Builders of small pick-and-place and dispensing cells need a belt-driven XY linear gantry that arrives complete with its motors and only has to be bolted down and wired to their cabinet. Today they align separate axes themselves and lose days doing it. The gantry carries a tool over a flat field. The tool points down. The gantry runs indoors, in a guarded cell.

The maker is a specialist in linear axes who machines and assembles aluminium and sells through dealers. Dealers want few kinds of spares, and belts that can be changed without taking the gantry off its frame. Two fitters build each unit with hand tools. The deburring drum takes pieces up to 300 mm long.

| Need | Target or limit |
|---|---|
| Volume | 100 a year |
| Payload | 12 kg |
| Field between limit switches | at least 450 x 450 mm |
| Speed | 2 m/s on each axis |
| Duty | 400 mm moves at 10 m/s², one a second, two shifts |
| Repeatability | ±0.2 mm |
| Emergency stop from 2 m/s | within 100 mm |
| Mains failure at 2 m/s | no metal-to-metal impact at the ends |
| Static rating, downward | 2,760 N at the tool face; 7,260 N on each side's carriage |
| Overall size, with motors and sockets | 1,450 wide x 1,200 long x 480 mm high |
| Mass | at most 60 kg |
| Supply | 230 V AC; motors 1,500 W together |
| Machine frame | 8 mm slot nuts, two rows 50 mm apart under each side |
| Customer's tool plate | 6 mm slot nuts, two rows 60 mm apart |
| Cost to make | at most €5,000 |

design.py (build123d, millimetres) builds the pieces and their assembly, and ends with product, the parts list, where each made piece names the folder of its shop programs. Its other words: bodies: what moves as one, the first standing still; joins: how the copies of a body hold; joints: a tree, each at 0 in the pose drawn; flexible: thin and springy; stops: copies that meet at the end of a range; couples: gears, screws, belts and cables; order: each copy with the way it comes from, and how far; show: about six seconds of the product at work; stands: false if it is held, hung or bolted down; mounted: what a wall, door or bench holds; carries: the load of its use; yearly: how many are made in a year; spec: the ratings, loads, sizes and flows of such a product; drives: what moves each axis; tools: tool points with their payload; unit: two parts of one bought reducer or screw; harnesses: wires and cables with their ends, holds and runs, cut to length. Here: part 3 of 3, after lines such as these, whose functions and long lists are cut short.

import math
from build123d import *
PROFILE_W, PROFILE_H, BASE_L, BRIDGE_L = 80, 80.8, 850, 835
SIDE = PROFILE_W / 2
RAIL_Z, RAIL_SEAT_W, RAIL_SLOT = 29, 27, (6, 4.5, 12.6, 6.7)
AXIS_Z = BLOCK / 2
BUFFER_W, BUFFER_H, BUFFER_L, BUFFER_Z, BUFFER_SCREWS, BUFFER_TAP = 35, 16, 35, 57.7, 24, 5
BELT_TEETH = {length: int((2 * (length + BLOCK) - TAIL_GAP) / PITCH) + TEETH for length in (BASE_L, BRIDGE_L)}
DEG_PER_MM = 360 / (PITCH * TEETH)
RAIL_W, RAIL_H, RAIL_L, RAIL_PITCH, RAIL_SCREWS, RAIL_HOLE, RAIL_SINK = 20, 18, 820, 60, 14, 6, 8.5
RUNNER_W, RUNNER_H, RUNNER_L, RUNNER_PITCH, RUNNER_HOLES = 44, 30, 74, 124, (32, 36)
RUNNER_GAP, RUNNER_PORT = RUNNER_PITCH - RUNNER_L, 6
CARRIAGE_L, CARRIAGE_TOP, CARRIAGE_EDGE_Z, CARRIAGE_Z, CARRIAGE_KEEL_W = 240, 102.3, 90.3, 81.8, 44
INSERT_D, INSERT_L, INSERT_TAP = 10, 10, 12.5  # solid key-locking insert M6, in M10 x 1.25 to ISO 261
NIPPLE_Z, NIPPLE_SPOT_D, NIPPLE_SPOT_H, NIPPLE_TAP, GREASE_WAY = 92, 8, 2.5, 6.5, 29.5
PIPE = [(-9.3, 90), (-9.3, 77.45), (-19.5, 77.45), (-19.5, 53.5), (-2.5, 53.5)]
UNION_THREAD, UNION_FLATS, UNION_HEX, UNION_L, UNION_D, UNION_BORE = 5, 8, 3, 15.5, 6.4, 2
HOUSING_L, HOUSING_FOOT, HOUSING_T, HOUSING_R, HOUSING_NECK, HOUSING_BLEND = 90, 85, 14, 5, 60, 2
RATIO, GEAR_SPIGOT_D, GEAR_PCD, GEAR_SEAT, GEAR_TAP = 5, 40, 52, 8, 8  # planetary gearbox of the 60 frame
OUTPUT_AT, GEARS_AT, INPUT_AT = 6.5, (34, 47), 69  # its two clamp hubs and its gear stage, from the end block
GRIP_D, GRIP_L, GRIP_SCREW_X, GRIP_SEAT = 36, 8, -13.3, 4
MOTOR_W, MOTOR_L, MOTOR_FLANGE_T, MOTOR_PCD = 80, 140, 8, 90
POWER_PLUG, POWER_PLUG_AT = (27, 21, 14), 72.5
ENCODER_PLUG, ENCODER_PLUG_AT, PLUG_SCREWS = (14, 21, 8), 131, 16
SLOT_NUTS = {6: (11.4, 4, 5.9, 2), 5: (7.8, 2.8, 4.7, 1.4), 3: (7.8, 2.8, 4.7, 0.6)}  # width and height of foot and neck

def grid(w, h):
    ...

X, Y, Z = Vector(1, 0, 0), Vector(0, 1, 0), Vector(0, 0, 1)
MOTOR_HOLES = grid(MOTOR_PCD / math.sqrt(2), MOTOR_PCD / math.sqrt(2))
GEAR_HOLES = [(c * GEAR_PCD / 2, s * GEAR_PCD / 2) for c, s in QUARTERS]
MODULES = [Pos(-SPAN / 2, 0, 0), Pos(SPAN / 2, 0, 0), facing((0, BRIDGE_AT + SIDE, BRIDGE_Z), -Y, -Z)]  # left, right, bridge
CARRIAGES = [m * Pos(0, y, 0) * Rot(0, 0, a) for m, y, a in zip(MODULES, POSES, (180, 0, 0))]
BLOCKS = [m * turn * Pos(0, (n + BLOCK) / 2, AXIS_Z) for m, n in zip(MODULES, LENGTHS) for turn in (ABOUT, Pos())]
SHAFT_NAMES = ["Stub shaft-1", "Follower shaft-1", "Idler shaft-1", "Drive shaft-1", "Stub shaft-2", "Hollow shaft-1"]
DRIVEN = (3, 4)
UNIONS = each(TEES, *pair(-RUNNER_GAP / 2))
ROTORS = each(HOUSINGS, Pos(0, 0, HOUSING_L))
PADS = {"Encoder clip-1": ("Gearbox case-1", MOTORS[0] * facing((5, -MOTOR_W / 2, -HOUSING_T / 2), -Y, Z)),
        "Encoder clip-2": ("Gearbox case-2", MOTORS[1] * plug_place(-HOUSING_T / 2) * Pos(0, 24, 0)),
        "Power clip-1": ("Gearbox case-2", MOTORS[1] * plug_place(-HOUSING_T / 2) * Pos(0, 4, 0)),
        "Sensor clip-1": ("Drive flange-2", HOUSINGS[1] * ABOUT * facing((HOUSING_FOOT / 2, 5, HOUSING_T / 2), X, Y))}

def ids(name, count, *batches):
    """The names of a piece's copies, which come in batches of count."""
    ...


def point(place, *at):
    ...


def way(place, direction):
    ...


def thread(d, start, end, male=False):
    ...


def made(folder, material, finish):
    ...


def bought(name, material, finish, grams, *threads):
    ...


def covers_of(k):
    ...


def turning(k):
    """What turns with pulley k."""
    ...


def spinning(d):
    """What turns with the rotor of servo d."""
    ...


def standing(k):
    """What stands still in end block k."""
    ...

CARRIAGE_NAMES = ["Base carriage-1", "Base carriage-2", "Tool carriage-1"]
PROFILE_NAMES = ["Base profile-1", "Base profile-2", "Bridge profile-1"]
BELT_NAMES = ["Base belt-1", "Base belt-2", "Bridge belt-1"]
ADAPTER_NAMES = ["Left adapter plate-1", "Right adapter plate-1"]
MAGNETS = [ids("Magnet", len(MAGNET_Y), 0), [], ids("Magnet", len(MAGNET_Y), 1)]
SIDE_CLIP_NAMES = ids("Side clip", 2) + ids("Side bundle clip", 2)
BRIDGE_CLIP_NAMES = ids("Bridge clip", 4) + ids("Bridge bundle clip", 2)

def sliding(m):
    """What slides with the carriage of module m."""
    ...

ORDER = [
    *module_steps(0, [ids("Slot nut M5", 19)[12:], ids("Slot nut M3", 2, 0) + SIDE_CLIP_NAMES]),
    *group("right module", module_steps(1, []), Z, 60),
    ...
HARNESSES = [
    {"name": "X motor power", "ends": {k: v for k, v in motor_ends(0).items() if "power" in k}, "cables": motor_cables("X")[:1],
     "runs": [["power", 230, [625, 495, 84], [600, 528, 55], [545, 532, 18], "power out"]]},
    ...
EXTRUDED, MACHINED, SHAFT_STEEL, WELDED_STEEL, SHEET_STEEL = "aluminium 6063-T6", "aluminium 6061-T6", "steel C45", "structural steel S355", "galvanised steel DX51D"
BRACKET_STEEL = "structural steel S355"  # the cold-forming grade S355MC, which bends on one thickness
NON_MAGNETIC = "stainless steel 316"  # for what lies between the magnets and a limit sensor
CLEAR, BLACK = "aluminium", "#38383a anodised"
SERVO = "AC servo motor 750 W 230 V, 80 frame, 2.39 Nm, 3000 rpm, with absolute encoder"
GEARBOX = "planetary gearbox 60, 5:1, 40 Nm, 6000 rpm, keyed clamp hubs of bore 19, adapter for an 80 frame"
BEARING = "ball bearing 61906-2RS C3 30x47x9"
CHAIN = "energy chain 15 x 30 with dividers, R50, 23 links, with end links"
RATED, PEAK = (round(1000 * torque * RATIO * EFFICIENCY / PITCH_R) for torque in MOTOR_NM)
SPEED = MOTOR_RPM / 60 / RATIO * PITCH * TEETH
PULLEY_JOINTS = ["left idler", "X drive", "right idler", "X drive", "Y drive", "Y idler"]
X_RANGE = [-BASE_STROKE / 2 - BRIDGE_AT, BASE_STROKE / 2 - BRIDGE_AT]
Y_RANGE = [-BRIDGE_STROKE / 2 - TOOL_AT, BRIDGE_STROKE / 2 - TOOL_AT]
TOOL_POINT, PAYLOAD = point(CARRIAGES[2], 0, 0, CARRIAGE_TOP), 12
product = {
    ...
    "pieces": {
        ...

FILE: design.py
        "Bridge profile": made("bridge_profile", EXTRUDED, CLEAR),
        "Rail nut strip": made("rail_strip", "mild steel S235", "zinc steel"),
        "End block": made("end_block", EXTRUDED, BLACK),
        "Bearing cover": made("bearing_cover", MACHINED, CLEAR),
        "Bearing spacer": made("bearing_spacer", SHAFT_STEEL, "blackened steel"),
        "Pulley": made("pulley", MACHINED, CLEAR),
        "Pulley flange": made("pulley_flange", SHEET_STEEL, "zinc steel"),
        "Stub shaft": made("stub_shaft", SHAFT_STEEL, "nickel"),
        "Follower shaft": made("follower_shaft", SHAFT_STEEL, "nickel"),
        "Idler shaft": made("idler_shaft", SHAFT_STEEL, "nickel"),
        "Drive shaft": made("drive_shaft", SHAFT_STEEL, "nickel"),
        "Hollow shaft": made("hollow_shaft", SHAFT_STEEL, "nickel"),
        "Connecting shaft": made("connecting_shaft", WELDED_STEEL, "chrome"),
        "Shaft journal": made("shaft_journal", WELDED_STEEL, "chrome"),
        "Hub cap": made("hub_cap", SHAFT_STEEL, "nickel"),
        "Buffer bar": made("buffer_bar", BRACKET_STEEL, "zinc steel"),
        "Striker": made("striker", "mild steel S235", "zinc steel"),
        "Web": made("web", "aluminium 7075-T6", CLEAR),
        "Base carriage": made("base_carriage", EXTRUDED, BLACK),
        "Tool carriage": made("tool_carriage", EXTRUDED, BLACK),
        "Tensioner": made("tensioner", MACHINED, BLACK),
        "Belt clamp": made("belt_clamp", MACHINED, CLEAR),
        "Grease pipe": made("grease_pipe", "copper", "copper"),
        "Grease tee": made("grease_tee", "brass C360", "brass"),
        "Grease union": made("grease_union", "brass C360", "brass"),
        "Left adapter plate": made("left_adapter", MACHINED, CLEAR),
        "Right adapter plate": made("right_adapter", MACHINED, CLEAR),
        "Drive flange": made("drive_flange", MACHINED, CLEAR),
        "Chain trough": made("chain_trough", BRACKET_STEEL, "zinc steel"),
        "Chain carrier": made("chain_carrier", BRACKET_STEEL, "zinc steel"),
        "Socket bracket": made("socket_bracket", BRACKET_STEEL, "zinc steel"),
        "Socket plate": made("socket_plate", BRACKET_STEEL, "zinc steel"),

        "Rail": bought("linear guide rail size 20 x 820", "steel", "steel", 1850),
        "Runner block": bought("linear guide runner block size 20, low, with wipers", "steel", "steel", 250, *[thread(5, (x, y, RUNNER_H), (x, y, RUNNER_H - 6.5)) for x, y in grid(*RUNNER_HOLES)],
                               *[thread(6, *[(0, end * (RUNNER_L / 2 - depth), PIPE[-1][1] - RAIL_Z) for depth in (0, RUNNER_PORT)]) for end in (-1, 1)]),
        "Base belt": bought(f"toothed belt HTD 5M x 30, polyurethane with steel cords, {BELT_TEETH[BASE_L]} teeth", "TPU", "#7a7268 plastic", 270),
        "Bridge belt": bought(f"toothed belt HTD 5M x 30, polyurethane with steel cords, {BELT_TEETH[BRIDGE_L]} teeth", "TPU", "#7a7268 plastic", 265),
        "Bearing inner ring": bought(BEARING, "steel", "steel", 18),
        "Bearing outer ring": bought(BEARING, "steel", "steel", 31),
        "Shaft circlip": {**bought("circlip DIN 471 30x1.5", "spring steel", "blackened steel", 3.3), "flexible": True},
        "Bore circlip": {**bought("circlip DIN 472 47x1.75", "spring steel", "blackened steel", 6.5), "flexible": True},
        "Pulley key": bought("parallel key DIN 6885 A 8x7x25", "steel", "steel", 10),
        "Drive key": bought("parallel key DIN 6885 A 6x6x20", "steel", "steel", 5),
        "Journal key": bought("parallel key DIN 6885 A 5x5x12", "steel", "steel", 2.1),
        "Centring sleeve": bought("centring sleeve 7 x 5.3 x 8", "stainless steel 304", "steel", 1),
        "Buffer": bought("polyurethane block buffer 35 x 16 x 35, 90 Shore A, with two M3 inserts", "TPU", "black rubber", 25,
                         *[thread(3, (x, 0, 0), (x, 0, BUFFER_TAP)) for x in (-BUFFER_SCREWS / 2, BUFFER_SCREWS / 2)]),
        # Each insert is locked by two keys that are driven into the carriage's thread; they are not drawn
        "Thread insert": bought("key-locking thread insert M6, outside M10 x 1.25, 10 long", "stainless steel 303", "steel", 3.5, thread(INSERT_D, (0, 0, 0), (0, 0, INSERT_L), True), thread(6, (0, 0, 0), (0, 0, INSERT_L))),
        "Grease nipple": bought("funnel grease nipple M4", "brass", "brass", 1, thread(4, (0, 0, 0), (0, 0, -5), True)),
        "Gearbox case": bought(GEARBOX, "aluminium", CLEAR, 700, *[thread(5, (x, y, HOUSING_T), (x, y, HOUSING_T + GEAR_TAP)) for x, y in GEAR_HOLES],
                               *[thread(6, (x, y, HOUSING_L), (x, y, HOUSING_L - HOUSING_T)) for x, y in MOTOR_HOLES]),
        **{f"Gearbox {name}": bought(GEARBOX, "steel", "steel", grams, thread(4, (GRIP_SCREW_X, 1, z), (GRIP_SCREW_X, 12, z)))
           for name, grams, z in (("output", 260, OUTPUT_AT), ("input", 80, INPUT_AT))},
        "Servo motor": bought(SERVO, "aluminium", "#2c2c2e paint", 2350, *[thread(2, (MOTOR_W / 2, y, z), (MOTOR_W / 2 - 5, y, z)) for z in (POWER_PLUG_AT, ENCODER_PLUG_AT) for y in (-PLUG_SCREWS / 2, PLUG_SCREWS / 2)]),
        "Servo rotor": bought(SERVO, "steel", "steel", 650),
        "Power plug": bought("angled servo power plug, 4 pins, 250 V 8 A", "PBT-GF30", "#2c2c2e plastic", 12),
        "Encoder plug": bought("angled servo encoder plug, 9 pins", "PBT-GF30", "#2c2c2e plastic", 6),
        "Energy chain": bought(CHAIN, "PA6", "black plastic", 85),
        "Chain end": bought(CHAIN, "PA6", "black plastic", 7),
        "Power socket": bought("M12 panel feed-through, S-coded, 630 V 12 A", "brass", "nickel", 28, thread(16, (0, 0, 0), (0, 0, -16), True)),
        "Encoder socket": bought("M12 panel feed-through, A-coded, 8 pins, screened", "brass", "nickel", 28, thread(16, (0, 0, 0), (0, 0, -16), True)),
        "Socket nut": bought("lock nut M16x1.5", "brass", "nickel", 3, thread(16, (0, 0, 0), (0, 0, 3))),
        "Sensor distributor": bought("passive sensor distributor 24 V, 4 x M8 to M12", "PBT-GF30", "dark grey plastic", 55),
        "Limit sensor": bought("magnetic proximity sensor 24 V, 3 mT, PNP, normally closed", "PBT-GF30", "black plastic", 4),
        "Side clip": bought("cable clip for a 5 slot, cable 3.5", "PA6", "black plastic", 1),
        "Side bundle clip": bought("cable clip for a 5 slot, cable 7", "PA6", "black plastic", 1),
        "Bridge clip": bought("cable clip for an 8 slot, cable 3.5", "PA6", "black plastic", 1),
        "Bridge bundle clip": bought("cable clip for an 8 slot, cable 7", "PA6", "black plastic", 1),
        "Encoder clip": bought("self-adhesive cable clip, cable 5", "PA6", "black plastic", 1),
        "Power clip": bought("self-adhesive cable clip, cable 6", "PA6", "black plastic", 1),
        "Sensor clip": bought("self-adhesive cable clip, cable 7", "PA6", "black plastic", 1),

        # A sprung ball keeps each slot nut where it is set, and its teeth cut through the anodising and carry earth; neither is drawn
        **{f"Slot nut M{d}": bought(f"serrated slot nut M{d} x 16 with ball", *metal, grams, thread(d, (0, 0, SLOT_NUTS[d][3]), (0, 0, -SLOT_NUTS[d][1])))
           for d, metal, grams in ((6, ("steel", "zinc steel"), 5.8), (5, ("steel", "zinc steel"), 2.9), (3, (NON_MAGNETIC, "steel"), 2.9))},
        "Carrier spacer": bought("spacer washer 5.3 x 10 x 3", "steel", "zinc steel", 1.3),
        "Grease seal": {"bought": "ORING 4x1.5"},
        "Magnet": {"bought": "MAGNET 6x10"},
        "Dowel": {"bought": "ISO2338 5x14"},
        "Earth stud": {"bought": "ISO7380 M4x12", "finish": "zinc steel"},
        "Earth washer": bought("serrated lock washer DIN 6798 A 4.3", "spring steel", "zinc steel", 0.2),
        "Earth nut": {"bought": "ISO4032 M4"},
        "Rail screw": {"bought": "ISO4762 M5x20"},
        "Block screw": {"bought": "ISO4762 M5x100", "finish": "blackened steel"},
        "Flange screw": {"bought": "ISO7380 M3x8"},
        "Bar screw": {"bought": "ISO10642 M3x16"},
        "Buffer screw": {"bought": "ISO10642 M3x12"},
        "Striker screw": {"bought": "ISO10642 M3x12"},
        "Runner screw": {"bought": "ISO4762 M5x10"},
        "Web screw": {"bought": "ISO4762 M6x14"},
        "Clamp screw": {"bought": "ISO10642 M3x8"},  # ends inside the tensioner, clear of the profile's lips
        "Tension screw": {"bought": "ISO4762 M4x50"},
        "Pulley set screw": {"bought": "ISO4026 M5x10"},
        "Hub screw": {"bought": "ISO4762 M4x12"},  # 12.9, at 4.5 Nm
        "Gearbox clamp screw": {"bought": "ISO4762 M4x12"},  # 12.9, at 4.5 Nm
        "Gearbox screw": {"bought": "ISO4762 M5x12"},
        "Insert screw": {"bought": "ISO4762 M6x20"},
        "Adapter screw": {"bought": "ISO4762 M6x16"},
        "Bridge screw": {"bought": "ISO4762 M5x16"},
        "Housing screw": {"bought": "ISO4762 M5x22", "finish": "blackened steel"},
        "Motor screw": {"bought": "ISO4762 M6x20", "finish": "blackened steel"},
        "Plug screw": {"bought": "ISO4762 M2x10", "finish": "blackened steel"},
        "Carrier screw": {"bought": "ISO7380 M5x16"},
        "Chain screw": {"bought": "ISO10642 M3x6"},
        "Sheet screw": {"bought": "ISO7380 M5x8"},
        "Sheet washer": {"bought": "ISO7089 M5"},
        "Plate screw": {"bought": "ISO7380 M5x10"},
        "Distributor screw": {"bought": "ISO4762 M5x16"},
        "Sensor screw": {"bought": "ISO10642 M3x10", "material": NON_MAGNETIC, "finish": "steel"},
    },
    "bodies": {
        "frame": PROFILE_NAMES[:2],
        "bridge": ["Bridge profile-1", "Bridge belt-1", "Rail-3", "Rail nut strip-3", *ids("Rail screw", RAIL_SCREWS, 2), *standing(4), *standing(5), *sliding(0), *sliding(1),
                   *ADAPTER_NAMES, *ids("Dowel", 2, 3, 4, 5, 6), *ids("Thread insert", 16), *ids("Insert screw", 8), *ids("Adapter screw", 8), *ids("Slot nut M6", 8),
                   *ids("Bridge screw", 12), *ids("Slot nut M5", 12), "Drive flange-2", *ids("Housing screw", 4, 1), "Gearbox case-2", *ids("Gearbox screw", 4, 1), "Servo motor-2", *ids("Motor screw", 4, 1),
                   "Power plug-2", "Encoder plug-2", *ids("Plug screw", 2, 1, 3), *ids("Limit sensor", 2, 1), *ids("Sensor screw", 2, 1), *ids("Slot nut M3", 2, 1), *BRIDGE_CLIP_NAMES,
                   "Chain carrier-1", *ids("Carrier spacer", 2), *ids("Carrier screw", 2), "Chain end-2", *ids("Chain screw", 2, 1), "Earth stud-2", "Earth washer-2", "Earth nut-2",
                   "Encoder clip-2", "Power clip-1", "Sensor clip-1"],
        "tool carriage": sliding(2),
        "X drive": turning(3) + turning(1) + ["Connecting shaft-1", *ids("Shaft journal", 2), *ids("Journal key", 2), *ids("Hub cap", 2), *ids("Hub screw", 4)],
        "left idler": turning(0), "right idler": turning(2), "Y drive": turning(4), "Y idler": turning(5), "X rotor": spinning(0), "Y rotor": spinning(1),
    },
    # Screws and set screws are locked with medium threadlocker, which is listed as no join
    "joins": [*[[ring, SHAFT_NAMES[k], "press"] for k in range(6) for ring in ids("Bearing inner ring", 2, k)],
              *[[sleeve, f"End block-{k + 1}", "press"] for k in range(6) for sleeve in ids("Centring sleeve", 2, k)],
              *[[cover, f"End block-{k + 1}", "press"] for k in range(6) for cover, _ in covers_of(k)],
              *[[dowel, f"Web-{m + 1}", "press"] for m in range(3) for dowel in ids("Dowel", 2, m)],
              *[[dowel, ADAPTER_NAMES[n], "press"] for n in (0, 1) for dowel in ids("Dowel", 2, 3 + 2 * n, 4 + 2 * n)],
              *[[journal, "Connecting shaft-1", "weld"] for journal in ids("Shaft journal", 2)],
              *[[cap, journal, "clamp"] for cap, journal in zip(ids("Hub cap", 2), ids("Shaft journal", 2)[::-1])],
              *[[f"Gearbox {hub}-{d + 1}", shaft, "clamp"] for d, k in enumerate(DRIVEN) for hub, shaft in (("output", SHAFT_NAMES[k]), ("input", f"Servo rotor-{d + 1}"))],
              *[[magnet, f"Web-{m + 1}", "glue"] for m in range(3) for magnet in MAGNETS[m]],
              *[[f"Grease pipe-{m + 1}", f"Grease tee-{m + 1}", "solder"] for m in range(3)],
              *[[f"Grease pipe-{m + 1}", CARRIAGE_NAMES[m], "glue"] for m in range(3)],
              *[[clip, "Base profile-1", "clamp"] for clip in SIDE_CLIP_NAMES], *[[clip, "Bridge profile-1", "clamp"] for clip in BRIDGE_CLIP_NAMES],
              *[[clip, on, "glue"] for clip, (on, _) in PADS.items()]],
    "joints": [{"name": "X axis", "type": "slide", "on": "frame", "moves": "bridge", "at": point(CARRIAGES[1], 0, 0, AXIS_Z), "axis": [0, 1, 0], "range": X_RANGE},
               {"name": "Y axis", "type": "slide", "on": "bridge", "moves": "tool carriage", "at": point(CARRIAGES[2], 0, 0, AXIS_Z), "axis": [1, 0, 0], "range": Y_RANGE},
               *[{"name": PULLEY_JOINTS[k], "type": "hinge", "on": "frame" if k < 4 else "bridge", "moves": PULLEY_JOINTS[k], "at": point(BLOCKS[k], 0, 0, 0), "axis": way(MODULES[k // 2], -X)} for k in (3, 0, 2, 4, 5)],
               *[{"name": f"{axis} rotor", "type": "hinge", "on": on, "moves": f"{axis} rotor", "at": point(at, 0, 0, 0), "axis": way(MODULES[k // 2], -X)}
                 for axis, on, at, k in zip("XY", ("frame", "bridge"), ROTORS, DRIVEN)]],
    # The bridge meets a buffer in each base module, of which the right one is named
    "stops": [{"joint": joint, "at": ends[n], "between": ids("Striker", 1, 2 * m + n) + ids("Buffer", 1, 2 * m + n)} for joint, ends, m in (("X axis", X_RANGE, 1), ("Y axis", Y_RANGE, 2)) for n in (0, 1)],
    # Each belt runs from one clamp of its carriage over the driven pulley and the idler to the other clamp.
    "couples": [*[{"follows": PULLEY_JOINTS[k], "drive": "X axis" if k < 4 else "Y axis", "ratio": DEG_PER_MM, "between": [f"Pulley-{k + 1}", clamp], "belt": BELT_NAMES[k // 2]}
                  for k in (3, 1, 4) for clamp in ids("Belt clamp", 2, k // 2)],
                *[{"follows": PULLEY_JOINTS[idler], "drive": PULLEY_JOINTS[k], "ratio": 1, "between": [f"Pulley-{idler + 1}", f"Pulley-{k + 1}"], "belt": BELT_NAMES[k // 2]} for idler, k in ((0, 1), (2, 3), (5, 4))],
                *[{"follows": f"{axis} rotor", "drive": f"{axis} drive", "ratio": RATIO, "between": [f"Gearbox input-{d + 1}", f"Gearbox output-{d + 1}"], "unit": True} for d, axis in enumerate("XY")]],
    "drives": [{"joint": joint, "by": [f"Servo motor-{d + 1}", f"Servo rotor-{d + 1}"], "rated": RATED, "peak": PEAK, "speed": SPEED, "brake": False} for d, joint in enumerate(("X axis", "Y axis"))],
    "tools": [{"on": "Tool carriage-1", "at": TOOL_POINT, "payload_kg": PAYLOAD}],
    "carries": [{"on": ["Tool carriage-1"], "newtons": 10 * PAYLOAD}],
    "stands": False, "mounted": PROFILE_NAMES[:2],  # on the frame of a guarded cell: belts, connecting shaft and spare stub run in the open
    "harnesses": HARNESSES,
    "order": ORDER,
    "show": [{"move": {"X axis": -205, "Y axis": -195}, "seconds": 1}, {"move": {"X axis": 305, "Y axis": 295}, "seconds": 1.5}, {"move": {"Y axis": -195}, "seconds": 1},
             {"move": {"X axis": -205, "Y axis": 295}, "seconds": 1.5}, {"move": {"X axis": 0, "Y axis": 0}, "seconds": 1}],
    "spec": {"grams": 50000, "volts": 230, "watts": 1500,
             "flows": [{"of": "grease", "bar": 10, "in": point(CARRIAGES[2], -SIDE, 0, NIPPLE_Z), "out": point(UNIONS[4], 0, 0, 1 - UNION_THREAD), "bore": 1}],
             "loads": [{"on": "Tool carriage-1", "newtons": 2760, "way": [0, 0, -1], "at": TOOL_POINT},
                       {"on": "Base carriage-2", "newtons": 7260, "way": [0, 0, -1], "at": point(CARRIAGES[1], 0, 0, CARRIAGE_TOP)}]},
}
